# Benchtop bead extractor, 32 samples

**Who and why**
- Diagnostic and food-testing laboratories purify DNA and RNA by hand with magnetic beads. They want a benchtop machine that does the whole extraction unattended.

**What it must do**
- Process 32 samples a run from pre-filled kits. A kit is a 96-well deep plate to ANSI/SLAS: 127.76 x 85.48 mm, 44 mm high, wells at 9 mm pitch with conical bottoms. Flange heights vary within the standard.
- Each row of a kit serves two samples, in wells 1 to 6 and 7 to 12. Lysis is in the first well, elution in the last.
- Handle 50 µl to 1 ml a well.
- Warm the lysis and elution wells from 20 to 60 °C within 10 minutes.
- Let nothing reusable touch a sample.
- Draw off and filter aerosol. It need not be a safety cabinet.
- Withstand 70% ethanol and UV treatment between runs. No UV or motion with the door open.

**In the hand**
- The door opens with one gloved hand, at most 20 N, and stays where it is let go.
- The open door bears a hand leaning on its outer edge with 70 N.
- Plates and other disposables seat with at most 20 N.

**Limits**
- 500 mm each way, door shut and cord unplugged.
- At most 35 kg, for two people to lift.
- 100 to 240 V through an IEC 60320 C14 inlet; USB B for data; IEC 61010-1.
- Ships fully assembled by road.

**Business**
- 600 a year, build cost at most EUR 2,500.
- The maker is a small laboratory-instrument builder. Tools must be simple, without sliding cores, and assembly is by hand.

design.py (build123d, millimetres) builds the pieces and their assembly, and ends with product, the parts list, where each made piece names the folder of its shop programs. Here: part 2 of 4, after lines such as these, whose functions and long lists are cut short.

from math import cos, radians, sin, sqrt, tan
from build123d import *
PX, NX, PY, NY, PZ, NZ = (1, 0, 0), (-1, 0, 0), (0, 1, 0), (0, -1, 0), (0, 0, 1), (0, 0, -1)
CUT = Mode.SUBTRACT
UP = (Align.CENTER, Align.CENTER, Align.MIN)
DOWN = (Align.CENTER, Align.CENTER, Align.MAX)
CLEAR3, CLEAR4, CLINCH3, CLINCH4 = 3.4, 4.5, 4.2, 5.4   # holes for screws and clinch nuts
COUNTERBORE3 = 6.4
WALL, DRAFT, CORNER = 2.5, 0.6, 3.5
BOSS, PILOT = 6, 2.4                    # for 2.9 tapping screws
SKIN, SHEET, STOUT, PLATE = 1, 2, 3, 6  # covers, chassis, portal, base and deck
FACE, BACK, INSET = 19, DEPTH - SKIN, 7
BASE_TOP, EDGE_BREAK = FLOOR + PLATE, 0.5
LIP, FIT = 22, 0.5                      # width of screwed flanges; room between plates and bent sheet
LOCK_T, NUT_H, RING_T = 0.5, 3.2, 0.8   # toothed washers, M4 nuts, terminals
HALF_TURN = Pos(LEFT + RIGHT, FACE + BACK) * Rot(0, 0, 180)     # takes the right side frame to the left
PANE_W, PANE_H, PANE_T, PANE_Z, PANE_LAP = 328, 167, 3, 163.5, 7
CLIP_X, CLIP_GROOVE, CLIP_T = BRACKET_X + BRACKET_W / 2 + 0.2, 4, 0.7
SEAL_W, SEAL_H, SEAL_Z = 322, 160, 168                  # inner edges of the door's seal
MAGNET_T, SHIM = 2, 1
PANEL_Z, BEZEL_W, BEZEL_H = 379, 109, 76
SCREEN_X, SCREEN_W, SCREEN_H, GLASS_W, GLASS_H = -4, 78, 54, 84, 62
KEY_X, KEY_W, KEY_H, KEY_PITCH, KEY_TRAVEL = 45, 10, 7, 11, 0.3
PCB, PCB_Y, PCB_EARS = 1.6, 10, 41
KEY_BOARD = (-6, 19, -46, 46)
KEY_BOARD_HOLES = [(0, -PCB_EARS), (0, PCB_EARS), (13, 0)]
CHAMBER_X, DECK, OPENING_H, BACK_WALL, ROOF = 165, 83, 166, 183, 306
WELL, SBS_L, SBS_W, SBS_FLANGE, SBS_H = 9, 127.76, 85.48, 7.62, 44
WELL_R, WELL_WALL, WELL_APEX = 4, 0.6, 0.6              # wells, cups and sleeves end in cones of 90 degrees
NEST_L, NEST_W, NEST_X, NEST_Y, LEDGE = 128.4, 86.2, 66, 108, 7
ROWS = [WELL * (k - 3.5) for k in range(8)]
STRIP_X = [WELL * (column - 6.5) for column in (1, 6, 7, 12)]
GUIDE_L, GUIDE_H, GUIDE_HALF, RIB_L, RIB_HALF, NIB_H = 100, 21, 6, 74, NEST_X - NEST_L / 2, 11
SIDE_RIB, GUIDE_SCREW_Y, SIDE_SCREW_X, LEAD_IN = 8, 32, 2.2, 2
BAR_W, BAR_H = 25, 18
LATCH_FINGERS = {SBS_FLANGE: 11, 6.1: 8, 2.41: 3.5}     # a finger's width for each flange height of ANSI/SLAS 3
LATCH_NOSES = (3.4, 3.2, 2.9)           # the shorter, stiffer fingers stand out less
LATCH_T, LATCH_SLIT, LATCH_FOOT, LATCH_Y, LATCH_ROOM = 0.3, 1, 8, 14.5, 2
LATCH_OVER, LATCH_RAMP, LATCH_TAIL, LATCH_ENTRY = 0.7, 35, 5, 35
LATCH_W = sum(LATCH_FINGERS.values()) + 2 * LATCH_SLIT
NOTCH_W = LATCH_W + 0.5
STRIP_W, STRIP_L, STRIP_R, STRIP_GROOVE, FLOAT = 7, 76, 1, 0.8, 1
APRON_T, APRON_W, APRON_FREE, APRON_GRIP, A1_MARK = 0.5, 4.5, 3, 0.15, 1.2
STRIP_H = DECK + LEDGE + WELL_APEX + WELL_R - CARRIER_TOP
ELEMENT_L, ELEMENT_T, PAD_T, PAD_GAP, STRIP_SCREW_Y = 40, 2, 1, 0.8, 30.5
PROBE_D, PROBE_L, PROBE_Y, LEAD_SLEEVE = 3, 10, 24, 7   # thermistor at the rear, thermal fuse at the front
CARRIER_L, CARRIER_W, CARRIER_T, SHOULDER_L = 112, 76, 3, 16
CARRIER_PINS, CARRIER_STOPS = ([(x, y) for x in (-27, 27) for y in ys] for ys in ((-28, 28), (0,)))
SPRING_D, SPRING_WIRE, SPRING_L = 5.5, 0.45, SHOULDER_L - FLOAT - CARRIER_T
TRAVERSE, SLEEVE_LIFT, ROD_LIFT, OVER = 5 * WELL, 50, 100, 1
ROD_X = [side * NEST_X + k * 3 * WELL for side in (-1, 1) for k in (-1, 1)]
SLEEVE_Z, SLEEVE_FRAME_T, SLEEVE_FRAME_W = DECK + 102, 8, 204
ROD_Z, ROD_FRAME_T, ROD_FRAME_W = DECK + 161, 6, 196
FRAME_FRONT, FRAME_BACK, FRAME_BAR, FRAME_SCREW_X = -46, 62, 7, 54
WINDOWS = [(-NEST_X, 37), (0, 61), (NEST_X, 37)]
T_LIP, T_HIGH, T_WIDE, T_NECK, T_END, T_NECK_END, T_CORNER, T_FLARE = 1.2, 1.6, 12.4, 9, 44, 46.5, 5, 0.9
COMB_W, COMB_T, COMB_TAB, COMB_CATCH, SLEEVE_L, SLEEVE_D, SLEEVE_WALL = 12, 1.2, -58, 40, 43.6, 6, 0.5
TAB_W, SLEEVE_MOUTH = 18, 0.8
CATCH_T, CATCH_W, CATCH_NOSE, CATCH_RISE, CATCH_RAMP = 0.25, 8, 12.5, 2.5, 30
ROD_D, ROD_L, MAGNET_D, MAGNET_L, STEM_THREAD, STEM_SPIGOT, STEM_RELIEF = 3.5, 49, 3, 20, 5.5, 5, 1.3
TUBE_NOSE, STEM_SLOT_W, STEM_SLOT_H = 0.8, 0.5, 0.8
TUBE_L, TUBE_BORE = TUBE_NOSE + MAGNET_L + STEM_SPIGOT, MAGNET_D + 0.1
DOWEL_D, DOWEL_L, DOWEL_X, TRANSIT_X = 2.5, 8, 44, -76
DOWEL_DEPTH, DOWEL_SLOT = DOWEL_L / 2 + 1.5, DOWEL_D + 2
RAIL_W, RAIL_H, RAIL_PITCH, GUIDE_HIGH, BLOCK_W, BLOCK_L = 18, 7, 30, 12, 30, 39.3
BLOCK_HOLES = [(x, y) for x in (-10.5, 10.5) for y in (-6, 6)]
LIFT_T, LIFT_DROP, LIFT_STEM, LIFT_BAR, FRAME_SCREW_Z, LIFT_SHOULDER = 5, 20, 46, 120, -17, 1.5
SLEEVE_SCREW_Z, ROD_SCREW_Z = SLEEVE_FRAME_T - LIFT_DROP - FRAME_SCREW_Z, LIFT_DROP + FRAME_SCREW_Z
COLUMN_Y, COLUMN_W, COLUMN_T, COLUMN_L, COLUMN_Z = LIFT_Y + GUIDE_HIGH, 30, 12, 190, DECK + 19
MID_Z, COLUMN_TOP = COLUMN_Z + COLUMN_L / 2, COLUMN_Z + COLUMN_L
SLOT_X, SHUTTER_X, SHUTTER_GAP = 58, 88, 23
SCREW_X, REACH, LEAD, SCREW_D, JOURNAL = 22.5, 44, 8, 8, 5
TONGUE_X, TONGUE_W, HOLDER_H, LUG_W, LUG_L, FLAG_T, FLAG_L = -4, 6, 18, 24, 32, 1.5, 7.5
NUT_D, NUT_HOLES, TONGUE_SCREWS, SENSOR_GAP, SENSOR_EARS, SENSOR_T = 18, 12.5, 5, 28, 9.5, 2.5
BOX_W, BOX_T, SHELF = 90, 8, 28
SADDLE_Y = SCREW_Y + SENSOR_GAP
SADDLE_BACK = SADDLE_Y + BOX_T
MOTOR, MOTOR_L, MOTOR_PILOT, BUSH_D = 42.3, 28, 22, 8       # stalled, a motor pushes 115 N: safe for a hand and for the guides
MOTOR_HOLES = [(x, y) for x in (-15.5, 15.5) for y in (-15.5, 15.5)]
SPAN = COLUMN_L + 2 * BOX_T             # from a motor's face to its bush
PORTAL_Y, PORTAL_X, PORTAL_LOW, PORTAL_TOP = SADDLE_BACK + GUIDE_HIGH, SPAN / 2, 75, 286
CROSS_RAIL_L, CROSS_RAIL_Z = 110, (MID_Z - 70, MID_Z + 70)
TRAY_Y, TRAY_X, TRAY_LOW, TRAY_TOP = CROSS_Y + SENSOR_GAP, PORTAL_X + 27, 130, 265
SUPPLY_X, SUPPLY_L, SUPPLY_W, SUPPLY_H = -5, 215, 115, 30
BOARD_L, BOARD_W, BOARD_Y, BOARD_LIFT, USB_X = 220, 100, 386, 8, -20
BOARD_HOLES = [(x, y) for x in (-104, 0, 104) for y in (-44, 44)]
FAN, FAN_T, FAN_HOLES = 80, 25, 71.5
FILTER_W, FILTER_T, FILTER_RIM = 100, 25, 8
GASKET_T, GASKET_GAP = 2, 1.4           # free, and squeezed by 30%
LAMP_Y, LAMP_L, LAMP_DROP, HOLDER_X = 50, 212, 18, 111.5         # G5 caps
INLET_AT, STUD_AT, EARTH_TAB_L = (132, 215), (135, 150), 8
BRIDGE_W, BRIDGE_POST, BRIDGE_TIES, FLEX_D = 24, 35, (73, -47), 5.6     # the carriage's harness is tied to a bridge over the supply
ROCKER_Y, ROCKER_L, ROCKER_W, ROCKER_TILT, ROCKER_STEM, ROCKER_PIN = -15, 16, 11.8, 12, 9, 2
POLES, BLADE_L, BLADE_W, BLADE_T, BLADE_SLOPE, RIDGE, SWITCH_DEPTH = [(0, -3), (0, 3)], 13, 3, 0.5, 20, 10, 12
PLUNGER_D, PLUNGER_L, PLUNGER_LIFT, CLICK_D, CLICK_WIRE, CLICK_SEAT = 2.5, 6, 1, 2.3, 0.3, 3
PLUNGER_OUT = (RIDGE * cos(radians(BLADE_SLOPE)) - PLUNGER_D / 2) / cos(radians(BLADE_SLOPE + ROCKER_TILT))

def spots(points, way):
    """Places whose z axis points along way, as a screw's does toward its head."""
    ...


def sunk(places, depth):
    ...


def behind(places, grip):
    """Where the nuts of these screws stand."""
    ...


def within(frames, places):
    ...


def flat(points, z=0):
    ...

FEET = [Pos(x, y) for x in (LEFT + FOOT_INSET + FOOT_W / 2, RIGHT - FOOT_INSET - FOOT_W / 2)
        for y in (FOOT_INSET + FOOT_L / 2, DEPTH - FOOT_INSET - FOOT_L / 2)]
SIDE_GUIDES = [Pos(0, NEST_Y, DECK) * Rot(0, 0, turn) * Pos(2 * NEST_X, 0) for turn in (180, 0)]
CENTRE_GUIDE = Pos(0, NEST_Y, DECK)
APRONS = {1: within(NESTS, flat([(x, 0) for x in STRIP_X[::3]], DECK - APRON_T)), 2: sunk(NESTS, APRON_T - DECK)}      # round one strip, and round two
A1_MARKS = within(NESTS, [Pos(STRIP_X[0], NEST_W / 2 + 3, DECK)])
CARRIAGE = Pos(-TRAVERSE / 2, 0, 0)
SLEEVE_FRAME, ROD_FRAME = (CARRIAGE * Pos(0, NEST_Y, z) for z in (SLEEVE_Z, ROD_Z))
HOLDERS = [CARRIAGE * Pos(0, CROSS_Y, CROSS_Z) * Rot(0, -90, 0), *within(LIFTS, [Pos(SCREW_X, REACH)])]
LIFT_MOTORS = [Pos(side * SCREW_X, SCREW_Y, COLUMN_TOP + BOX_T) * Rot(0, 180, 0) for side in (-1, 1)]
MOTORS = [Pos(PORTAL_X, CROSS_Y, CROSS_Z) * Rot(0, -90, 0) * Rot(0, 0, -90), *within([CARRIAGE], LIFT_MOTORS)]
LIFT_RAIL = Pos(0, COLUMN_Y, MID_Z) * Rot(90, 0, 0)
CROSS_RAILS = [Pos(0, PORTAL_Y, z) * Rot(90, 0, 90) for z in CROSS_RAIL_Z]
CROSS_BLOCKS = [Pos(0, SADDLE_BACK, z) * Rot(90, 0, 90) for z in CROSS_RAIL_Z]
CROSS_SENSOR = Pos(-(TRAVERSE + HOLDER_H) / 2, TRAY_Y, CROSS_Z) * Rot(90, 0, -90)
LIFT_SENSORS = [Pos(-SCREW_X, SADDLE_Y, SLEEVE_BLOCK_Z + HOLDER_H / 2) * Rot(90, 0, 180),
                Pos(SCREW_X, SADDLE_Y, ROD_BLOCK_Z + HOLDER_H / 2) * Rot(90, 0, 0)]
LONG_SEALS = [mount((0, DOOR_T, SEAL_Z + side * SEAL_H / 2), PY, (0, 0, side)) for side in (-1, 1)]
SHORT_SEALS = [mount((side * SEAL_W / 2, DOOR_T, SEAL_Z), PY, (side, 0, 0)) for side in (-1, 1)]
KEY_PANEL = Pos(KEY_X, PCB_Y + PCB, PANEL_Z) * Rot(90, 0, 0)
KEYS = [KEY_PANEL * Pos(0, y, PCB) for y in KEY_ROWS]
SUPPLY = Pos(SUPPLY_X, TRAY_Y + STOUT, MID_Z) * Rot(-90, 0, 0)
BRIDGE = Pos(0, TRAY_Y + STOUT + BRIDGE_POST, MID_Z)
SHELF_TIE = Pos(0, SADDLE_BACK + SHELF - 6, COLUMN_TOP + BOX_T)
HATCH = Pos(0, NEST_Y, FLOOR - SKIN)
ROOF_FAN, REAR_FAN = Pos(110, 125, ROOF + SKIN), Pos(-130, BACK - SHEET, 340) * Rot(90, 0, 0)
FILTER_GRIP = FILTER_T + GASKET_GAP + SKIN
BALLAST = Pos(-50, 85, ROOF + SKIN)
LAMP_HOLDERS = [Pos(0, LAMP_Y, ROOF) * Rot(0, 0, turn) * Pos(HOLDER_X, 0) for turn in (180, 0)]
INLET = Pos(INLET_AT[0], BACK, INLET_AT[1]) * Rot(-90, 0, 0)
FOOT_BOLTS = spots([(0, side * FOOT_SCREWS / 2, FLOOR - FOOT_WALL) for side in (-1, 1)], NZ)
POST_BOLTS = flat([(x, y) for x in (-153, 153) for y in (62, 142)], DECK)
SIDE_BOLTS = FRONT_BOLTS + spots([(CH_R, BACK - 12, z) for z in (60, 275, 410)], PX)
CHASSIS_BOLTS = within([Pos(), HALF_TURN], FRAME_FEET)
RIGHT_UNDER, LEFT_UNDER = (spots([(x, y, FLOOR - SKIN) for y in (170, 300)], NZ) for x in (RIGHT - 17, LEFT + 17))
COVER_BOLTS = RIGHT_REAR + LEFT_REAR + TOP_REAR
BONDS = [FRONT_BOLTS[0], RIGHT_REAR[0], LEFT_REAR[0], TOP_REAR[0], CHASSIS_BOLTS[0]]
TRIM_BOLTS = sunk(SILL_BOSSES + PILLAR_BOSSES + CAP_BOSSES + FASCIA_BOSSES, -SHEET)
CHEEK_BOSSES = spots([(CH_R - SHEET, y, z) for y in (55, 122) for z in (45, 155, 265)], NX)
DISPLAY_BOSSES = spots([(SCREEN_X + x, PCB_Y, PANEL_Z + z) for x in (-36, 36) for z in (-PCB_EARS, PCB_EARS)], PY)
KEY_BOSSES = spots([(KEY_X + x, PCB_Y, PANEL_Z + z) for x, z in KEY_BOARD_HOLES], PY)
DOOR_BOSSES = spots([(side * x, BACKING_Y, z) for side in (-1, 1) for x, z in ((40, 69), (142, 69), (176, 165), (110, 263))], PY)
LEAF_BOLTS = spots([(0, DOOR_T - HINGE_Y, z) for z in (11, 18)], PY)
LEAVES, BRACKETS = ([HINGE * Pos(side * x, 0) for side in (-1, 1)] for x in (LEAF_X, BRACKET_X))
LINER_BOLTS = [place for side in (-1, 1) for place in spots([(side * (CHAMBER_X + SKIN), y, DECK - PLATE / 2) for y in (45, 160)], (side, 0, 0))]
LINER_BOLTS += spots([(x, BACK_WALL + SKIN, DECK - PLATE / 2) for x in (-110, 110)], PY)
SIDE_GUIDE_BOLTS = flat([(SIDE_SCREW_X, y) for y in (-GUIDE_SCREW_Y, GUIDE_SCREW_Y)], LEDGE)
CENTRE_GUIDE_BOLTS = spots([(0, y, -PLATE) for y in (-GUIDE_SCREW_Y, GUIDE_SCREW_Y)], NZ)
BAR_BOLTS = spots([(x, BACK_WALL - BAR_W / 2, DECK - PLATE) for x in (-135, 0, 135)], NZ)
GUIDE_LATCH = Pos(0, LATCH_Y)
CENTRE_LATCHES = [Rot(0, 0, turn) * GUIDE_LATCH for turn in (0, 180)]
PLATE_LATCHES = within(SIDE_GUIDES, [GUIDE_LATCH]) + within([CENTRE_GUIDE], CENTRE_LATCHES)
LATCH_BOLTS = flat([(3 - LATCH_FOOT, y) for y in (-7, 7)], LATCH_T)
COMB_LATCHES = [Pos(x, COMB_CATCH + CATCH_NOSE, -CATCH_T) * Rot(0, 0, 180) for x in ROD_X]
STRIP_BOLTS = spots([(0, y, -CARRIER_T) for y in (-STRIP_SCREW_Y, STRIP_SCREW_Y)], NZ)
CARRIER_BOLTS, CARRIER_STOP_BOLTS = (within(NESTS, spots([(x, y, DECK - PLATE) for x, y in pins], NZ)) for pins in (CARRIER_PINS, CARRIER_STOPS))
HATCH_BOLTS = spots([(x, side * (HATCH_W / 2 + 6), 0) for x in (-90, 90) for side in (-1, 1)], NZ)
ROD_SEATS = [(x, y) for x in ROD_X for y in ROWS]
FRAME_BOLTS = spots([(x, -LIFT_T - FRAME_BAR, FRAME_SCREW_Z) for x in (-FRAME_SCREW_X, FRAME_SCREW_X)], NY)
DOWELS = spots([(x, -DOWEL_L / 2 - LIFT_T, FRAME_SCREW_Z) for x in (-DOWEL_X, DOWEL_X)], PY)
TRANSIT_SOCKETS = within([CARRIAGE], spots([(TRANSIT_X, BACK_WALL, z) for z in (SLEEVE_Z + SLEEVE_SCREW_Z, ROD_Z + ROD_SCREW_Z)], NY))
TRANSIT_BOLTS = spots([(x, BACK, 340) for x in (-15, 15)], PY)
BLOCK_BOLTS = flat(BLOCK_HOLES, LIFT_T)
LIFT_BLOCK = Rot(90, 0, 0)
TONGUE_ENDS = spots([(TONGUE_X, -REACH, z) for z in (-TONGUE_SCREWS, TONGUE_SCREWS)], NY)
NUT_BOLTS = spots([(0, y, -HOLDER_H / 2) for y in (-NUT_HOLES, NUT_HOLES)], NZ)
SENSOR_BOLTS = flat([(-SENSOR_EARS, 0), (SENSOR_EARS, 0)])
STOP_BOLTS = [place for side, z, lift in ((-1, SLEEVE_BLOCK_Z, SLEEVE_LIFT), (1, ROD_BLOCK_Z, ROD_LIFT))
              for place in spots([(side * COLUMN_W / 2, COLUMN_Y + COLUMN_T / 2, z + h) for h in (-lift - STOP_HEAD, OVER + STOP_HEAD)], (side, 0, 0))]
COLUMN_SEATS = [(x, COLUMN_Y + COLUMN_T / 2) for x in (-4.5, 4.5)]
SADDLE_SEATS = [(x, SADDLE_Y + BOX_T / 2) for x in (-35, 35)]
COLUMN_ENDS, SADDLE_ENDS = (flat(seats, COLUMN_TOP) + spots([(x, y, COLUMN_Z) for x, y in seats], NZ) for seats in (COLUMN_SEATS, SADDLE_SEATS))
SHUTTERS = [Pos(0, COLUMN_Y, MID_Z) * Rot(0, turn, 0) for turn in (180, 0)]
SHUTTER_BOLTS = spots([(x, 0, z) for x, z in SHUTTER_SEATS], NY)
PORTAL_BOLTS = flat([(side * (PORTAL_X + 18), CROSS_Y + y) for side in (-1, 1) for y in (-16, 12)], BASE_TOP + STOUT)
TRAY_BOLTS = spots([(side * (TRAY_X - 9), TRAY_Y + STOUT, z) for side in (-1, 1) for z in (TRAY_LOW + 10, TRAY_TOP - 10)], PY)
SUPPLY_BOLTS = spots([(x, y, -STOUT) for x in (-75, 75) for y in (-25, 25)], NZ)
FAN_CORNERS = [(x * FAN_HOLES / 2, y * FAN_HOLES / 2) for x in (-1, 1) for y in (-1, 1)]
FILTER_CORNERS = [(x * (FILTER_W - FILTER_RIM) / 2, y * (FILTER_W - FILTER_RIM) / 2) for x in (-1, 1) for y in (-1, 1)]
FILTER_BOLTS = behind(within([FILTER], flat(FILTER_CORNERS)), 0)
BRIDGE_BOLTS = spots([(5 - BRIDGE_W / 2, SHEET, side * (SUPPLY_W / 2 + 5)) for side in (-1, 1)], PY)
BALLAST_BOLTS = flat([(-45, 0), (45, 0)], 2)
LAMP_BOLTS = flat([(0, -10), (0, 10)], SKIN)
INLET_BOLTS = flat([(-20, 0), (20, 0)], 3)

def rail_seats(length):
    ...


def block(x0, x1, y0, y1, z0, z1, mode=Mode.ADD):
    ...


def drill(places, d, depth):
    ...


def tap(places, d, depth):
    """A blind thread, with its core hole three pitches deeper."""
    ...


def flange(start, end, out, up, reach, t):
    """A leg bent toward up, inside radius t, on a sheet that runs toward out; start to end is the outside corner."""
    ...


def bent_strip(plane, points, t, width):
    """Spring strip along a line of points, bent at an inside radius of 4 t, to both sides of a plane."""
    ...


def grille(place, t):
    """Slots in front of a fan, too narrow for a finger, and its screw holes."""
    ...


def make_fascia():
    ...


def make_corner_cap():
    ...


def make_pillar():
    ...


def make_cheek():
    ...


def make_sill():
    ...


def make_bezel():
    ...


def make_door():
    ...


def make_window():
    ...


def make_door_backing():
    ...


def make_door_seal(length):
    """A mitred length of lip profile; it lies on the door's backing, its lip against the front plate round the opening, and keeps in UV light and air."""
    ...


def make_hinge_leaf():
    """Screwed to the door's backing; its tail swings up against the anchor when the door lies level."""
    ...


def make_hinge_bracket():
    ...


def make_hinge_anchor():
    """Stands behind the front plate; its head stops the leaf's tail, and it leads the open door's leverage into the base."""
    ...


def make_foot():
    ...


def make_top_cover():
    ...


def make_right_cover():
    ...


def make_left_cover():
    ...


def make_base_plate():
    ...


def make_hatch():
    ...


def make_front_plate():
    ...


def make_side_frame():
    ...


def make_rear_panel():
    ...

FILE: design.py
def make_liner():
    t, b, x, top, low = SKIN, 2 * SKIN, CHAMBER_X + SKIN, ROOF + SKIN, DECK - PLATE - 4
    front, back = FACE + SHEET + FIT, BACK_WALL + SKIN
    with BuildPart() as liner:
        block(-x + b, x - b, front, back - b, ROOF, top)
        for side in (-1, 1):
            flange((side * x, front, top), (side * x, back - b - 1, top), (side, 0, 0), NZ, top - low, t)
            block(side * CHAMBER_X, side * x, back - b - 1, BACK_WALL - 0.3, low, top - 6)
        flange((-x + b + 1, back, top), (x - b - 1, back, top), PY, NZ, top - low, t)
        block(-CHAMBER_X + 0.3, CHAMBER_X - 0.3, BACK_WALL, back, low, top - 6)
        block(-SLOT_X, SLOT_X, BACK_WALL, back, low, COLUMN_TOP + 2, CUT)
        grille(ROOF_FAN, t)
        drill(LINER_BOLTS + within(LAMP_HOLDERS, LAMP_BOLTS), CLEAR3, t)
        drill(sunk(LAMP_HOLDERS, -t), 9, t)
        drill(sunk(within([BALLAST], BALLAST_BOLTS), 2) + behind(FILTER_BOLTS, FILTER_GRIP), CLINCH3, t)
        drill(TRANSIT_SOCKETS, CLINCH4, t)
    return liner.part


def make_filter_gasket():
    with BuildPart() as gasket:
        with BuildSketch():
            RectangleRounded(FILTER_W, FILTER_W, 4)
            RectangleRounded(FILTER_W - 2 * FILTER_RIM, FILTER_W - 2 * FILTER_RIM, 4, mode=CUT)
        extrude(amount=GASKET_T)
        drill(flat(FILTER_CORNERS, GASKET_T), CLEAR3, GASKET_T)
    return gasket.part


def make_portal():
    t, b, x = STOUT, 2 * STOUT, PORTAL_X
    with BuildPart() as portal:
        block(-x + b, x - b, PORTAL_Y, PORTAL_Y + t, PORTAL_LOW, PORTAL_TOP)
        for side in (-1, 1):
            out, inner = (side, 0, 0), side * (x - t)
            flange((side * x, PORTAL_Y, PORTAL_LOW), (side * x, PORTAL_Y, PORTAL_TOP), out, PY, TRAY_Y - b - PORTAL_Y, t)
            block(inner, side * x, PORTAL_Y + b, TRAY_Y - b, BASE_TOP + b, PORTAL_LOW)
            flange((inner, PORTAL_Y + b, BASE_TOP), (inner, TRAY_Y - b, BASE_TOP), NZ, out, 30, t)
            flange((inner, TRAY_Y, TRAY_LOW), (inner, TRAY_Y, TRAY_TOP), PY, out, TRAY_X - x + t, t)
        with BuildSketch(Plane.XZ.offset(-PORTAL_Y)):   # its ends stop the traverse
            with Locations((0, MID_Z)):
                RectangleRounded(TRAVERSE + HOLDER_H + 2 * OVER, TONGUE_W + 6, 1.5)
        extrude(amount=-t, mode=CUT)
        drill(within(CROSS_RAILS, rail_seats(CROSS_RAIL_L)), 3, t)
        with BuildSketch(Plane.XY.offset(BASE_TOP)):    # slots set the rods over the rows of wells
            with Locations(*[(bolt.position.X, bolt.position.Y) for bolt in PORTAL_BOLTS]):
                SlotOverall(CLEAR4 + 2, CLEAR4, rotation=90)
        extrude(amount=t, mode=CUT)
        drill(sunk(TRAY_BOLTS, STOUT), 3, t)
        drill(sunk(MOTORS[:1], -t), MOTOR_PILOT + 0.5, t)
        drill(within(MOTORS[:1], flat(MOTOR_HOLES, t)), CLEAR3, t)
        drill(sunk(MOTORS[:1], -SPAN), BUSH_D, t)
    return portal.part


def make_supply_tray():
    with BuildPart() as tray:
        block(-TRAY_X, TRAY_X, TRAY_Y, TRAY_Y + STOUT, TRAY_LOW, TRAY_TOP)
        fillet(tray.edges().filter_by(Axis.Y), 4)
        drill(TRAY_BOLTS, CLEAR3, STOUT)
        drill(within([SUPPLY], SUPPLY_BOLTS), CLEAR4, STOUT)    # the supply lets its screws in by 3 at most
        drill(within([CROSS_SENSOR], SENSOR_BOLTS), 2.5, STOUT)
        drill(within([BRIDGE], sunk(BRIDGE_BOLTS, SHEET + BRIDGE_POST)), 3, STOUT)
    return tray.part


def make_tie_bridge():
    with BuildPart() as bridge:
        with BuildSketch(Plane.XZ):
            with Locations((0, BRIDGE_TIES[0] + 6)):
                RectangleRounded(BRIDGE_W, SUPPLY_W + 32, 3, align=(Align.CENTER, Align.MAX))
            with Locations(*[(BRIDGE_W / 2 - 9, z) for z in BRIDGE_TIES]):
                SlotOverall(6, 3, rotation=90, mode=CUT)
        extrude(amount=-SHEET)
        drill(BRIDGE_BOLTS, CLEAR3, SHEET)
    return bridge.part


# Deck, nests and heaters
def strips_outline(count, margin):
    with BuildSketch() as outline:
        RectangleRounded((count - 1) * WELL + STRIP_W + 2 * margin, STRIP_L + 2 * margin, 2.6)
    return outline.sketch


def make_deck():
    with BuildPart() as deck:
        block(-CHAMBER_X, CHAMBER_X, FACE + SHEET + FIT, BACK_WALL, DECK - PLATE, DECK)
        for count, places in APRONS.items():
            for place in places:
                extrude(place * strips_outline(count, APRON_W), APRON_T, mode=CUT)
                extrude(place * strips_outline(count, APRON_FREE), -PLATE, mode=CUT)
        with Locations(*A1_MARKS):
            Cone(0, A1_MARK, A1_MARK, align=DOWN, mode=CUT)
        drill(POST_BOLTS + BAR_BOLTS, CLEAR4, PLATE)
        drill(within([CENTRE_GUIDE], CENTRE_GUIDE_BOLTS), CLEAR3, PLATE)
        drill(sunk(within(SIDE_GUIDES, SIDE_GUIDE_BOLTS), LEDGE) + sunk(within(PLATE_LATCHES, LATCH_BOLTS), LATCH_T), 3, PLATE)
        drill(CARRIER_BOLTS + CARRIER_STOP_BOLTS, 3, PLATE)
        tap(sunk(LINER_BOLTS, SKIN), 3, 6)
    return deck.part


def make_apron(count):
    """A rubber diaphragm, bonded flush into the deck; it hugs its strips against spills, and flexes as they float."""
    with BuildPart() as apron:
        with BuildSketch():
            add(strips_outline(count, APRON_W - 0.1))
            with GridLocations(WELL, 0, count, 1):
                RectangleRounded(STRIP_W - 2 * APRON_GRIP, STRIP_L - 2 * APRON_GRIP, STRIP_R - APRON_GRIP, mode=CUT)
        extrude(amount=APRON_T)
    return apron.part


def lead_in(width):
    return min(LEAD_IN, width / 2 - 0.1)


def guide(x0, x1, rib, post_h, latches):
    """A ledge for the plates' skirts, a rib between two corner posts, all with lead-ins, and a notch for each latch spring."""
    block(x0, x1, -GUIDE_L / 2, GUIDE_L / 2, 0, LEDGE)
    posts = [(x0, x1, side * NEST_W / 2, side * (GUIDE_L / 2 - 1), LEDGE, post_h) for side in (-1, 1)]
    for box in [(-RIB_HALF, rib, -RIB_L / 2, RIB_L / 2, LEDGE, GUIDE_H), *posts]:
        with BuildPart() as stop:
            block(*box)
            chamfer(stop.faces().sort_by(Axis.Z)[-1].edges(), lead_in(box[1] - box[0]))
        add(stop.part)
    with Locations(*latches):
        block(-GUIDE_HALF, LATCH_ROOM, -NOTCH_W / 2, NOTCH_W / 2, 0, GUIDE_H, CUT)


def make_side_guide():
    with BuildPart() as side:
        guide(-GUIDE_HALF, SIDE_RIB - RIB_HALF, SIDE_RIB - RIB_HALF, GUIDE_H, [GUIDE_LATCH])
        drill(SIDE_GUIDE_BOLTS, CLEAR3, LEDGE)
        drill(behind(SIDE_GUIDE_BOLTS, 0), COUNTERBORE3, GUIDE_H)
    return side.part


def make_centre_guide():
    with BuildPart() as centre:
        guide(-GUIDE_HALF, GUIDE_HALF, RIB_HALF, NIB_H, CENTRE_LATCHES)
        tap(sunk(CENTRE_GUIDE_BOLTS, PLATE), 3, 5.5)
    return centre.part


def make_rear_bar():
    with BuildPart() as bar:
        block(-CHAMBER_X + 0.5, CHAMBER_X - 0.5, BACK_WALL - BAR_W, BACK_WALL, DECK, DECK + BAR_H)
        tap(sunk(BAR_BOLTS, PLATE), 4, 8)
    return bar.part


def make_latch_spring():
    """Stands on the deck; the ramp of one finger draws the plate's flange down."""
    mid, y, tail = LATCH_T / 2, -LATCH_W / 2, Vector(0, LATCH_TAIL).rotate(Axis.Z, -LATCH_ENTRY)
    root, ramp = (-mid, 2.5), Vector(-1, 1 / tan(radians(LATCH_RAMP)))
    with BuildPart() as spring:
        bent_strip(Plane.XZ, [(-LATCH_FOOT, mid), (-mid, mid), root], LATCH_T, LATCH_W)
        for (height, width), reach in zip(LATCH_FINGERS.items(), LATCH_NOSES):
            nose = Vector(-reach, LEDGE + height + LATCH_OVER)
            bent_strip(Plane.XZ.offset(-y - width / 2), [root, nose - ramp * (reach - mid), nose, nose + tail], LATCH_T, width)
            y += width + LATCH_SLIT
        drill(LATCH_BOLTS, 3.2, LATCH_T)
    return spring.part


def make_comb_spring():
    """Its nose lies in a comb's groove."""
    run, mid = 1 / tan(radians(CATCH_RAMP)), CATCH_T / 2
    with BuildPart() as spring:
        bent_strip(Plane.YZ, [(-3, mid), (CATCH_NOSE - CATCH_RISE * run, mid), (CATCH_NOSE, mid + CATCH_RISE),
                              (CATCH_NOSE + 2 * run, mid + CATCH_RISE - 2)], CATCH_T, CATCH_W)
        drill([Pos(0, 0, CATCH_T)], 3.2, CATCH_T)
    return spring.part


def make_heater_strip():
    with BuildPart() as strip:
        with BuildSketch():
            RectangleRounded(STRIP_W, STRIP_L, STRIP_R)
        extrude(amount=STRIP_H)
        with Locations((0, 0, STRIP_H + WELL_R - STRIP_GROOVE)):
            Cylinder(WELL_R, STRIP_L, rotation=(90, 0, 0), mode=CUT)
        with Locations(*flat([(0, y) for y in ROWS], STRIP_H)):     # each cup takes the whole cone of a well
            Cone(0, WELL_R, WELL_R, align=DOWN, mode=CUT)
        # Element, thermistor and thermal fuse lie in thermal grease
        Box(STRIP_W, ELEMENT_L + 1, ELEMENT_T + PAD_GAP, align=UP, mode=CUT)
        drill(spots([(0, y, 0) for y in (-PROBE_Y, PROBE_Y)], NZ), PROBE_D + 0.1, PROBE_L + 0.2)
        tap(sunk(STRIP_BOLTS, CARRIER_T), 3, 6)
    return strip.part


def make_heater_pad():
    """Presses an element against its strip."""
    with BuildPart() as pad:
        with BuildSketch():
            Rectangle(STRIP_W, ELEMENT_L)
            SlotOverall(9, 3.4, rotation=90, mode=CUT)
        extrude(amount=PAD_T)
    return pad.part


def make_heater_carrier():
    with BuildPart() as carrier:
        with BuildSketch():
            RectangleRounded(CARRIER_L, CARRIER_W, 4)
            with Locations(*[(x, 0) for x in STRIP_X]):
                SlotOverall(9, 3.4, rotation=90, mode=CUT)
        extrude(amount=-CARRIER_T)
        drill(within([Pos(x, 0) for x in STRIP_X], STRIP_BOLTS), CLEAR3, CARRIER_T)
        drill(flat([(x, y) for x in STRIP_X for y in (-PROBE_Y, PROBE_Y)]), PROBE_D - 0.5, CARRIER_T)
        drill(flat(CARRIER_PINS), 4.4, CARRIER_T)
        drill(flat(CARRIER_STOPS), 5, CARRIER_T)
    return carrier.part


def make_heater_spring():
    with BuildPart() as spring:
        Cylinder(SPRING_D / 2, SPRING_L, align=UP)
        Cylinder(SPRING_D / 2 - SPRING_WIRE, SPRING_L, align=UP, mode=CUT)
    return spring.part


# Frames, rods and combs
def frame_blank(width, t, screw_z):
    """A plate with three windows, dowelled and screwed to its lift plate from inside the outer two."""
    with BuildSketch() as outline:
        with Locations((0, FRAME_FRONT)):
            RectangleRounded(width, FRAME_BACK - FRAME_FRONT, 1, align=(Align.CENTER, Align.MIN))
        for x, w in WINDOWS:
            with Locations((x, FRAME_FRONT + 4)):
                RectangleRounded(w, FRAME_BACK - FRAME_BAR - FRAME_FRONT - 4, 3.2, align=(Align.CENTER, Align.MIN), mode=CUT)
    extrude(outline.sketch, t)
    drill(spots([(x, FRAME_BACK, screw_z) for x in (-FRAME_SCREW_X, FRAME_SCREW_X)], PY), CLEAR3, FRAME_BAR)
    drill(spots([(-DOWEL_X, FRAME_BACK, screw_z)], PY), DOWEL_D, DOWEL_DEPTH)
    with BuildSketch(Plane.XZ.offset(-FRAME_BACK)) as slot:     # the second dowel only levels the frame
        with Locations((DOWEL_X, screw_z)):
            SlotOverall(DOWEL_SLOT, DOWEL_D)
    extrude(slot.sketch, DOWEL_DEPTH, mode=CUT)
    drill(spots([(TRANSIT_X, FRAME_BACK, screw_z)], PY), 3, FRAME_BAR)


def make_sleeve_frame():
    with BuildPart() as frame:
        frame_blank(SLEEVE_FRAME_W, SLEEVE_FRAME_T, SLEEVE_SCREW_Z)
        for width, corner, end, z, high in ((T_NECK, 3.2, T_NECK_END, 0, T_LIP), (T_WIDE, T_CORNER, T_END, T_LIP, T_HIGH)):
            with BuildSketch(Plane.XY.offset(z)):
                with Locations(*[(x, end) for x in ROD_X]):
                    RectangleRounded(width, T_END - FRAME_FRONT + 10, corner, align=(Align.CENTER, Align.MAX))
            extrude(amount=high, mode=CUT)
        with BuildSketch():     # the rods pass here
            with Locations(*[(x, 0) for x in ROD_X]):
                RectangleRounded(T_NECK, 8 * WELL + 4, 3.2)
        extrude(amount=SLEEVE_FRAME_T, mode=CUT)
        with BuildSketch(Plane.XZ.offset(-FRAME_FRONT)):
            for x, w in WINDOWS:
                with Locations((x, SLEEVE_FRAME_T / 2)):
                    SlotOverall(w - 1, 4)
        extrude(amount=-8, mode=CUT)
        with BuildSketch(Plane.XZ.offset(-FRAME_FRONT)):    # flared mouths lead the combs in
            with Locations(*[(x, T_LIP + T_HIGH / 2) for x in ROD_X]):
                SlotCenterToCenter(COMB_W, T_HIGH + 2 * T_FLARE)
        extrude(amount=-T_HIGH, taper=45, mode=CUT)
        drill(behind(COMB_LATCHES, -CATCH_T), 3, SLEEVE_FRAME_T)
    return frame.part


def make_rod_frame():
    with BuildPart() as frame:
        frame_blank(ROD_FRAME_W, ROD_FRAME_T, ROD_SCREW_Z)
        drill(flat(ROD_SEATS, ROD_FRAME_T), 2.5, ROD_FRAME_T)
    return frame.part


def make_rod_stem():
    with BuildPart() as stem:
        Cylinder(ROD_D / 2, ROD_L - TUBE_L, align=DOWN)
        Cylinder(TUBE_BORE / 2 - 0.025, ROD_L - TUBE_L + STEM_SPIGOT, align=DOWN)
        Cylinder(0.9, STEM_RELIEF, align=UP)
        with Locations((0, 0, STEM_RELIEF)):
            Cylinder(1.25, STEM_THREAD - STEM_RELIEF, align=UP)
        chamfer(stem.edges().sort_by(Axis.Z)[-1], 0.35)
        with Locations((0, 0, STEM_THREAD)):    # for a screwdriver, through the frame's top
            Box(ROD_D, STEM_SLOT_W, STEM_SLOT_H, align=DOWN, mode=CUT)
    return stem.part


def make_rod_tube():
    """Its rim is rolled in to a round nose; the epoxy that bonds the magnet fills the nose and seals it"""
    wall = (ROD_D - TUBE_BORE) / 2
    with BuildPart() as tube:
        Cylinder(ROD_D / 2, TUBE_L, align=UP)
        fillet(tube.edges().sort_by(Axis.Z)[0], TUBE_NOSE)
        offset(amount=-wall, openings=tube.faces().sort_by(Axis.Z)[-1])
        Hole(ROD_D / 2 - TUBE_NOSE)
    return tube.part


def tube(sides, *sections):
    """A sleeve with flat sides, through (half width, z) sections."""
    with BuildPart(mode=Mode.PRIVATE) as body:
        for half, z in sections:
            with BuildSketch(Plane.XY.offset(z)):
                RegularPolygon(half, sides, major_radius=False, rotation=180 / sides)
        loft(ruled=True)
    return body.part


def sleeves(wall, mode):
    """Eight pointed sleeves, whose flats stir the liquid; wall is how far inside their outside."""
    top, point = SLEEVE_D / 2 - wall, sqrt(2) * wall - SLEEVE_L
    tip = top - SLEEVE_L * tan(radians(DRAFT))
    sleeve = tube(8, (top + SLEEVE_MOUTH, COMB_T), (top, COMB_T - SLEEVE_MOUTH), (tip, point + tip - 0.5), (0.5, point))
    with Locations(*[(0, y) for y in ROWS]):
        add(sleeve, mode=mode)


def make_comb():
    with BuildPart() as comb:
        with BuildSketch():
            with Locations((0, T_END)):
                RectangleRounded(COMB_W, T_END - COMB_TAB, T_CORNER, align=(Align.CENTER, Align.MAX))
            with Locations((0, COMB_TAB)):      # wider than the slot, so that it goes in one way only
                RectangleRounded(TAB_W, FRAME_FRONT - 1 - COMB_TAB, 2, align=(Align.CENTER, Align.MIN))
        extrude(amount=COMB_T)
        with BuildSketch(Plane.YZ):             # tapered nose
            Polygon((T_END - 2.5, 0), (T_END, 0), (T_END, COMB_T / 2), align=None)
        extrude(amount=COMB_W / 2, both=True, mode=CUT)
        sleeves(0, Mode.ADD)
        sleeves(SLEEVE_WALL, CUT)
        with Locations((0, COMB_CATCH, 0.4 - 1.6)):     # the latch spring's nose lies here
            Cylinder(1.6, COMB_W, rotation=(0, 90, 0), mode=CUT)
    return comb.part


# Carriage
def make_lift_plate():
    with BuildPart() as plate:
        with BuildSketch(Plane.XZ) as outline:
            with Locations((0, -LIFT_DROP)):
                Rectangle(LIFT_BAR, SLEEVE_FRAME_T, align=(Align.CENTER, Align.MIN))
                Rectangle(LIFT_STEM, LIFT_DROP + 11, align=(Align.CENTER, Align.MIN))
            fillet(outline.vertices().filter_by(lambda v: abs(v.X) == LIFT_STEM / 2 and v.Y > -LIFT_DROP), 5)
        extrude(amount=LIFT_T)
        extrude(outline.sketch, -LIFT_SHOULDER)     # a shoulder squares it on the block's side
        for x0, x1 in ((-LIFT_BAR / 2, -LIFT_STEM / 2), (-BLOCK_W / 2, LIFT_BAR / 2)):
            block(x0, x1, 0, LIFT_SHOULDER, -LIFT_DROP, LIFT_DROP, CUT)
        drill(sunk(DOWELS, -DOWEL_L / 2 - LIFT_T), DOWEL_D, LIFT_T)
        drill(within([LIFT_BLOCK], BLOCK_BOLTS) + sunk(within([Pos(SCREW_X, REACH)], TONGUE_ENDS), -LIFT_T), CLEAR3, LIFT_T)
        drill(sunk(FRAME_BOLTS, FRAME_BAR), 3, LIFT_T)
    return plate.part


def make_nut_holder():
    """A lug for the ball nut, with a tongue to the slide and the flag that cuts the home sensor."""
    with BuildPart() as holder:
        with BuildSketch() as outline:
            Rectangle(LUG_W, LUG_L)
            with Locations((TONGUE_X, 0)):
                Rectangle(TONGUE_W, REACH, align=(Align.CENTER, Align.MAX))
            Rectangle(FLAG_T, LUG_L / 2 + FLAG_L, align=(Align.CENTER, Align.MIN))
            fillet(outline.vertices().filter_by(lambda v: abs(v.Y) == LUG_L / 2 and abs(v.X) < LUG_W / 2), 2.6)
            Circle(NUT_D / 2 + 0.25, mode=CUT)
        extrude(amount=HOLDER_H / 2, both=True)
        tap(NUT_BOLTS, 3, 8)
        tap(TONGUE_ENDS, 3, 8)
    return holder.part


def make_column():
    with BuildPart() as column:
        block(-COLUMN_W / 2, COLUMN_W / 2, COLUMN_Y, COLUMN_Y + COLUMN_T, COLUMN_Z, COLUMN_TOP)
        drill(within([LIFT_RAIL], rail_seats(COLUMN_L)), 3, COLUMN_T)
        tap(COLUMN_ENDS, 4, 10)
        tap(STOP_BOLTS[1:3], 3, 6)
        tap(STOP_BOLTS[::3], 3, 6)
    return column.part


def make_saddle():
    with BuildPart() as saddle:
        block(-BOX_W / 2, BOX_W / 2, SADDLE_Y, SADDLE_BACK, COLUMN_Z, COLUMN_TOP)
        seats = within(CROSS_BLOCKS, BLOCK_BOLTS) + sunk(within([CARRIAGE.inverse() * HOLDERS[0]], TONGUE_ENDS), -LIFT_T)
        drill(seats, CLEAR3, LIFT_T)
        drill(behind(seats, 0), 6, BOX_T)
        drill(within(LIFT_SENSORS, SENSOR_BOLTS), 3, BOX_T)
        tap(SADDLE_ENDS, 4, 10)
    return saddle.part


def end_plate(z, back):
    """Ties the column to the saddle, and carries the shutters."""
    block(-BOX_W / 2, BOX_W / 2, COLUMN_Y, back, z, z + BOX_T)
    drill(flat(COLUMN_SEATS + SADDLE_SEATS, z + BOX_T), CLEAR4, BOX_T)
    tap([place for place in within(SHUTTERS, SHUTTER_BOLTS) if z < place.position.Z < z + BOX_T], 3, 6)


def make_motor_plate():
    with BuildPart() as plate:
        end_plate(COLUMN_TOP, SADDLE_BACK + SHELF)
        drill(sunk(LIFT_MOTORS, -BOX_T), MOTOR_PILOT + 0.5, BOX_T)
        drill(within(LIFT_MOTORS, flat(MOTOR_HOLES, BOX_T)), CLEAR3, BOX_T)
        drill(within([SHELF_TIE], flat([(-5, 0), (5, 0)])), CLEAR4, BOX_T)      # for a cable tie
    return plate.part


def make_bush_plate():
    with BuildPart() as plate:
        end_plate(COLUMN_Z - BOX_T, SADDLE_BACK)
        drill(sunk(LIFT_MOTORS, -SPAN), BUSH_D, BOX_T)
    return plate.part


def make_shutter():
    """Travels with the column and closes the slot in the liner."""
    t, b, z = SKIN, 2 * SKIN, COLUMN_L / 2
    with BuildPart() as shutter:
        block(SHUTTER_GAP + b, SHUTTER_X, -t, 0, -z - BOX_T, z + BOX_T)
        flange((SHUTTER_GAP, 0, -z + 1), (SHUTTER_GAP, 0, z - 1), NX, NY, 7, t)
        drill(sunk(SHUTTER_BOLTS, -t), CLEAR3, t)
    return shutter.part


# Circuit boards
def make_main_board():
    with BuildPart() as board:
        Box(BOARD_L, BOARD_W, PCB, align=UP)
        drill(flat(BOARD_HOLES, PCB), 3.2, PCB)
    return board.part


def make_key_board():
    with BuildPart() as board:
        block(*KEY_BOARD, 0, PCB)
        drill(flat(KEY_BOARD_HOLES, PCB), 3.2, PCB)
    return board.part


# Bought parts
def make_cap_screw(d, length):
    head, key = {2.5: (4.5, 2), 3: (5.5, 2.5), 4: (7, 3)}[d]
    with BuildPart() as screw:
        Cylinder(head / 2, d, align=UP)
        Cylinder(d / 2, length, align=DOWN)
        with BuildSketch(Plane.XY.offset(d)):
            RegularPolygon(key / 2, 6, major_radius=False)
        extrude(amount=-0.55 * d, mode=CUT)
    return screw.part

def make_button_screw(d, length):
    head, high, key = {3: (5.7, 1.65, 2), 4: (7.6, 2.2, 2.5)}[d]
    with BuildPart() as screw:
        Cylinder(head / 2, high, align=UP)
        chamfer(screw.edges().sort_by(Axis.Z)[-1], 0.75 * high)
        Cylinder(d / 2, length, align=DOWN)
        with BuildSketch(Plane.XY.offset(high)):
            RegularPolygon(key / 2, 6, major_radius=False)
        extrude(amount=-0.6 * high, mode=CUT)
    return screw.part


def turned(*steps, bore=0):
    """A round part from (diameter, z from, z to) steps."""
    with BuildPart() as part:
        for d, z0, z1 in steps:
            with Locations((0, 0, z0)):
                Cylinder(d / 2, z1 - z0, align=UP)
        if bore:
            Hole(bore / 2)
    return part.part


def make_tapping_screw(d, length):
    return turned((1.9 * d, 0, 0.83 * d), (d, -length, 0))


def make_countersunk_screw():
    with BuildPart() as screw:
        Cone(1.5, 3.35, 1.85, align=DOWN)
        Cylinder(1.5, 8, align=DOWN)
    return screw.part


def make_hexagon(flats, high, bore):
    with BuildPart() as nut:
        with BuildSketch():
            RegularPolygon(flats / 2, 6, major_radius=False)
            Circle(bore / 2, mode=CUT)
        extrude(amount=high)
    return nut.part


def make_spacer(d, flats, length):
    with BuildPart() as spacer:
        add(make_hexagon(flats, length, d))
        Cylinder(d / 2, length - 7, align=UP)
        Cylinder(d / 2, 5.5, align=DOWN)
    return spacer.part


def make_e_clip():
    with BuildPart() as clip:
        add(turned((9, 0, CLIP_T), bore=CLIP_GROOVE))
        block(-1.7, 1.7, 0, 5, 0, CLIP_T, CUT)
    return clip.part


def make_door_magnet():
    with BuildPart() as magnet:
        Cylinder(6, MAGNET_T, align=UP)
        with Locations((0, 0, MAGNET_T)):
            CounterSinkHole(CLEAR3 / 2, 3.55, counter_sink_angle=90)
    return magnet.part


def make_rail(length):
    with BuildPart() as rail:
        Box(RAIL_W, length, RAIL_H, align=UP)
        with Locations((-RAIL_W / 2, 0, 5), (RAIL_W / 2, 0, 5)):
            Box(2, length, 1.6, mode=CUT)
        with Locations(*sunk(rail_seats(length), -RAIL_H)):
            CounterBoreHole(1.75, 3, 4.5)
    return rail.part


def make_guide_block():
    with BuildPart() as slider:
        Box(BLOCK_W, BLOCK_L, 9.1, align=DOWN)
        with Locations((0, 0, -GUIDE_HIGH)):
            Box(RAIL_W + 0.1, BLOCK_L, RAIL_H + 0.5, align=UP, mode=CUT)
        with Locations((-RAIL_W / 2, 0, 5 - GUIDE_HIGH), (RAIL_W / 2, 0, 5 - GUIDE_HIGH)):
            Box(1.9, BLOCK_L, 1.5)
        drill(flat(BLOCK_HOLES), 3, 3.5)
    return slider.part


def make_motor():
    with BuildPart() as motor:
        Box(MOTOR, MOTOR, MOTOR_L, align=DOWN)
        chamfer(motor.edges().filter_by(Axis.Z), 4)
        Cylinder(MOTOR_PILOT / 2, 2, align=UP)
        drill([Pos(0, 0, 2)], SCREW_D + 0.06, 24)
        drill(flat(MOTOR_HOLES), 3, 4.5)
    return motor.part


def make_ball_nut():
    with BuildPart() as nut:
        with BuildSketch():
            Circle(15.5)
            Rectangle(20, 31, mode=Mode.INTERSECT)
        extrude(amount=-4)
        Cylinder(NUT_D / 2, 16, align=UP)
        Hole(SCREW_D / 2)
        drill(flat([(0, -NUT_HOLES), (0, NUT_HOLES)]), CLEAR3, 4)
    return nut.part


def make_sensor():
    with BuildPart() as sensor:
        Box(26, 6, SENSOR_T, align=UP)
        Box(13, 6, 10, align=UP)
        block(-2.5, 2.5, -3, 3, 3, 10, CUT)
        drill(sunk(SENSOR_BOLTS, -SENSOR_T), 3.2, SENSOR_T)
    return sensor.part


def make_heating_element():
    with BuildPart() as element:
        Box(STRIP_W, ELEMENT_L, ELEMENT_T, align=UP)
        Box(3, 5, PAD_GAP + LEAD_SLEEVE, align=DOWN)
    return element.part


def make_shoulder_screw(length):
    return turned((3, -5.5, 0), (4, 0, length), (7, length, length + 3))


def well_bottom(wall, floor, top):
    r, apex = WELL_R - wall, WELL_APEX + sqrt(2) * wall
    with BuildPart(mode=Mode.PRIVATE) as well:
        with BuildSketch(Plane.XZ):
            Polygon((0, floor), (floor - apex, floor), (r, apex + r), (r, top), (0, top), align=None)
        revolve()
    return well.part


def make_deep_well_plate():     # its wells step in at the flange
    wells = GridLocations(WELL, WELL, 12, 8).locations
    with BuildPart() as plate:
        with BuildSketch():
            RectangleRounded(SBS_L, SBS_W, 2)
        extrude(amount=SBS_FLANGE)
        Box(SBS_L - 4, SBS_W - 4, SBS_FLANGE - 1.2, align=UP, mode=CUT)
        block(-54.5, 54.5, -36.5, 36.5, SBS_FLANGE, SBS_H)
        block(-59, 59, -40, 40, SBS_H - 1.5, SBS_H)
        with BuildSketch(Plane.XY.offset(SBS_H)):
            with Locations(*wells):
                Rectangle(8.2, 8.2)
        extrude(amount=SBS_FLANGE + 1 - SBS_H, mode=CUT)
        outside, inside = well_bottom(0, 1.1, SBS_FLANGE), well_bottom(WELL_WALL, 2, SBS_FLANGE + 1)
        with Locations(*wells):
            add(outside)
            add(inside, mode=CUT)
    return plate.part


def make_display():
    with BuildPart() as display:
        block(SCREEN_X - GLASS_W / 2, SCREEN_X + GLASS_W / 2, SKIN, PCB_Y, PANEL_Z - GLASS_H / 2, PANEL_Z + GLASS_H / 2)
        block(SCREEN_X - GLASS_W / 2, SCREEN_X + GLASS_W / 2, PCB_Y, PCB_Y + PCB, PANEL_Z - 45, PANEL_Z + 45)
        block(-36, -24, PCB_Y + PCB, PCB_Y + PCB + 7, PANEL_Z - 23, PANEL_Z - 17)
        drill(sunk(DISPLAY_BOSSES, -PCB), 3.2, PCB)
    return display.part


def make_key_switch():
    with BuildPart() as switch:
        Box(6, 6, 4.3, align=UP)
        drill([Pos(0, 0, 4.3)], 3.1, 3)
    return switch.part


def make_key():
    with BuildPart() as key:
        with BuildSketch(Plane.XY.offset(4.3 + KEY_TRAVEL)):
            RectangleRounded(KEY_W, KEY_H, 1.5)
        extrude(amount=6.2)
        add(turned((3, 2, 5)))
    return key.part


def make_door_switch():
    with BuildPart() as switch:
        Box(10, 10, 22, align=DOWN)
        Box(13, 13, 1.5, align=UP)
        block(-5.6, 5.6, -2, 2, -SHEET - 2, -SHEET)
        drill([Pos(0, 0, 1.5)], 4.1, 14)
    return switch.part


def make_lamp():
    with BuildPart() as lamp:
        Cylinder(8, LAMP_L)
        with Locations((0, -2.4), (0, 2.4)):
            Cylinder(1.2, LAMP_L + 14)
    return lamp.part


def make_lamp_holder():
    with BuildPart() as holder:
        block(-5, 5, -9, 9, -LAMP_DROP - 9, 0)
        Box(10, 28, 10, align=DOWN)
        Cylinder(4.2, 4, align=UP)
        drill(spots([(-5, 0, -LAMP_DROP)], NX), 7.2, 7.5)
        block(-5, 2.5, -1.3, 1.3, -LAMP_DROP - 9, -LAMP_DROP, CUT)
        drill(sunk(LAMP_BOLTS, SKIN), PILOT, 8)
    return holder.part


def make_ballast():
    with BuildPart() as ballast:
        Box(76, 36, 22, align=UP)
        Box(100, 14, 2, align=UP)
        drill(BALLAST_BOLTS, CLEAR3, 2)
    return ballast.part


def make_fan():
    with BuildPart() as fan:
        with BuildSketch():
            RectangleRounded(FAN, FAN, 4)
            Circle(FAN / 2 - 2, mode=CUT)
            Circle(16)
            with PolarLocations(16, 4):
                Rectangle(45, 3)
            with Locations(*FAN_CORNERS):
                Circle(2.05, mode=CUT)
        extrude(amount=FAN_T)
    return fan.part


def make_filter():
    with BuildPart() as cassette:
        with BuildSketch():
            RectangleRounded(FILTER_W, FILTER_W, 4)
        extrude(amount=FILTER_T)
        with BuildSketch(Plane.XY.offset(FILTER_T)):
            RectangleRounded(FILTER_W - 2 * FILTER_RIM, FILTER_W - 2 * FILTER_RIM, 4)
        extrude(amount=-4, mode=CUT)
        drill(flat(FILTER_CORNERS, FILTER_T), CLEAR3, FILTER_T)
    return cassette.part


def make_power_supply():
    with BuildPart() as supply:
        Box(SUPPLY_L, SUPPLY_W, SUPPLY_H, align=UP)
        block(SUPPLY_L / 2 - 14, SUPPLY_L / 2, -48, 48, 18, SUPPLY_H, CUT)
        drill(sunk(SUPPLY_BOLTS, STOUT), 4, 5)
    return supply.part


def make_inlet():           # IEC 60320 C14, with fuse drawer and switch
    with BuildPart() as inlet:
        Box(27.4, 47.4, 26, align=DOWN)
        Box(48, 56, 3, align=UP)
        block(-12.3, 12.3, 5.5, 22, -14, 3, CUT)
        for x, y, high in ((-7, 15.5, 12), (7, 15.5, 12), (0, 11.5, 15)):
            block(x - 1, x + 1, y - 2, y + 2, -14, high - 14)
        with Locations((0, ROCKER_Y)):      # the rocker's ends stop on ledges beside the contact chamber
            for half, depth in ((ROCKER_L / 2 + 1.2, ROCKER_L / 2 * sin(radians(ROCKER_TILT))), (BLADE_L / 2, SWITCH_DEPTH)):
                block(-half, half, -ROCKER_W / 2 - 0.1, ROCKER_W / 2 + 0.1, -depth, 3, CUT)
            Cylinder(ROCKER_PIN / 2 + 0.03, ROCKER_W + 2.2, rotation=(90, 0, 0), mode=CUT)
        drill(INLET_BOLTS, CLEAR3, 3)
    return inlet.part


def make_rocker():
    with BuildPart() as rocker:
        with BuildSketch(Plane.XZ):
            Circle(4)
            Rectangle(ROCKER_L, 5, align=(Align.CENTER, Align.MIN))
            Rectangle(2 * PLUNGER_D, ROCKER_STEM, align=(Align.CENTER, Align.MAX))
        extrude(amount=ROCKER_W / 2, both=True)
        Cylinder(ROCKER_PIN / 2, ROCKER_W + 2, rotation=(90, 0, 0))
        drill(flat(POLES, CLICK_SEAT), PLUNGER_D + 0.1, CLICK_SEAT + ROCKER_STEM)
    return rocker.part


def make_rocker_plunger():
    with BuildPart() as plunger:
        Sphere(PLUNGER_D / 2)
        Cylinder(PLUNGER_D / 2, PLUNGER_L, align=UP)
    return plunger.part


def make_contact_blade():
    crest, foot = -RIDGE - BLADE_T / 2 / cos(radians(BLADE_SLOPE)), BLADE_T / 2 - SWITCH_DEPTH
    run = (crest - foot) / tan(radians(BLADE_SLOPE))
    with BuildPart() as blade:
        bent_strip(Plane.XZ, [(-BLADE_L / 2, foot), (-run, foot), (0, crest), (run, foot), (BLADE_L / 2, foot)], BLADE_T, BLADE_W)
    return blade.part


def make_earth_tab():
    with BuildPart() as tab:
        Cylinder(4, RING_T, align=UP)
        block(-3.15, 3.15, 0, EARTH_TAB_L, 0, RING_T)
        with Locations((0, EARTH_TAB_L)):
            Box(6.3, RING_T, 10, align=UP)
        Hole(2.15)
    return tab.part


def make_tie_mount():
    with BuildPart() as mount:
        Box(16, 16, 4, align=UP)
        block(-8, 8, -2, 2, 1, 2.8, CUT)
        block(-8, -3, -8, 8, 1, 4, CUT)
        block(3, 8, -8, 8, 1, 4, CUT)
    return mount.part


if __name__ == "__main__":
    def at(places, piece):
        return [place * piece for place in places]

    def bonded(places):
        return [place * Pos(0, 0, LOCK_T * (place in BONDS)) for place in places]

    cap3x6, cap3x8, cap3x10, cap3x12 = (make_cap_screw(3, length) for length in (6, 8, 10, 12))
    cap4x8, cap4x12, cap4x16 = (make_cap_screw(4, length) for length in (8, 12, 16))
    button3x6, button3x8 = (make_button_screw(3, length) for length in (6, 8))
    button4x6, button4x8, button4x10, button4x12 = (make_button_screw(4, length) for length in (6, 8, 10, 12))
    tapping, short_tapping, fan_screw = make_tapping_screw(2.9, 9.5), make_tapping_screw(2.9, 8), make_tapping_screw(4.8, 9.5)
    clinch3, clinch4 = turned((6.3, 0, 1.5), (CLINCH3, -0.9, 0), bore=3), turned((7.9, 0, 2), (CLINCH4, -0.9, 0), bore=4)
    washer, slider, fan = turned((9, 0, 0.8), bore=4.3), make_guide_block(), make_fan()
    probe = turned((PROBE_D, 0, PROBE_L), (2, -LEAD_SLEEVE, 0))
    SIDES = [Pos(), HALF_TURN]
    UNIT_NUTS = (behind(within([BALLAST], BALLAST_BOLTS), 2 + SKIN) + behind(FILTER_BOLTS, FILTER_GRIP)
                 + behind(sunk(within([INLET], INLET_BOLTS), 3) + TRANSIT_BOLTS, SHEET))
    RODS = within([ROD_FRAME], flat(ROD_SEATS))
    ROCKER = INLET * Pos(0, ROCKER_Y) * Rot(0, ROCKER_TILT, 0)
    PLUNGERS = within([ROCKER], flat(POLES, -PLUNGER_OUT))

    assembly = Compound(children=[
        make_base_plate(),  # Base plate-1
        *at(FEET, make_foot()),  # Foot
        *at(within(FEET, FOOT_BOLTS), washer),  # Foot washer
        *at(sunk(within(FEET, FOOT_BOLTS), -0.8), button4x10),  # Foot screw
        HATCH * make_hatch(),  # Hatch-1
        *at(within([HATCH], HATCH_BOLTS), button4x6),  # Hatch screw
        make_front_plate(),  # Front plate-1
        *at(SIDES, make_side_frame()),  # Side frame
        make_rear_panel(),  # Rear panel-1
        *at(behind(within(SIDES, SIDE_BOLTS), 2 * SHEET), clinch4),  # Side nut
        *at(bonded(within(SIDES, SIDE_BOLTS)), button4x8),  # Side screw
        *at(behind(CHASSIS_BOLTS, PLATE + SHEET), clinch4),  # Chassis nut
        *at(bonded(CHASSIS_BOLTS), button4x12),  # Chassis screw
        make_right_cover(),  # Right cover-1
        make_left_cover(),  # Left cover-1
        make_top_cover(),  # Top cover-1
        *at(behind(COVER_BOLTS, SKIN + SHEET), clinch4),  # Cover nut
        *at(bonded(COVER_BOLTS) + RIGHT_UNDER + LEFT_UNDER, button4x6),  # Cover screw
        make_sill(),  # Sill-1
        make_cheek(),  # Cheek-1
        *at(sunk(CHEEK_BOSSES, -SHEET), short_tapping),  # Cheek screw
        make_pillar(),  # Pillar-1
        make_corner_cap(),  # Corner cap-1
        make_fascia(),  # Fascia-1
        *at(TRIM_BOLTS, tapping),  # Trim screw
        Pos(0, SKIN, PANEL_Z) * Rot(90, 0, 0) * make_bezel(),  # Bezel-1
        make_display(),  # Display-1
        KEY_PANEL * make_key_board(),  # Key board-1
        *at(KEYS, make_key_switch()),  # Key switch
        *at(KEYS, make_key()),  # Key
        *at(sunk(DISPLAY_BOSSES + KEY_BOSSES, -PCB), short_tapping),  # Panel screw
        make_door(),  # Door-1
        Plane.XZ.offset(-PANE_T) * make_window(),  # Window-1
        make_door_backing(),  # Door backing-1
        *at(sunk(DOOR_BOSSES, -STOUT), tapping),  # Door screw
        *at(LONG_SEALS, make_door_seal(SEAL_W)),  # Long seal
        *at(SHORT_SEALS, make_door_seal(SEAL_H)),  # Short seal
        *at(LEAVES, make_hinge_leaf()),  # Hinge leaf
        *at(within(LEAVES, LEAF_BOLTS), button3x8),  # Leaf screw
        *at(BRACKETS, make_hinge_bracket()),  # Hinge bracket
        *at(BRACKETS, make_hinge_anchor()),  # Hinge anchor
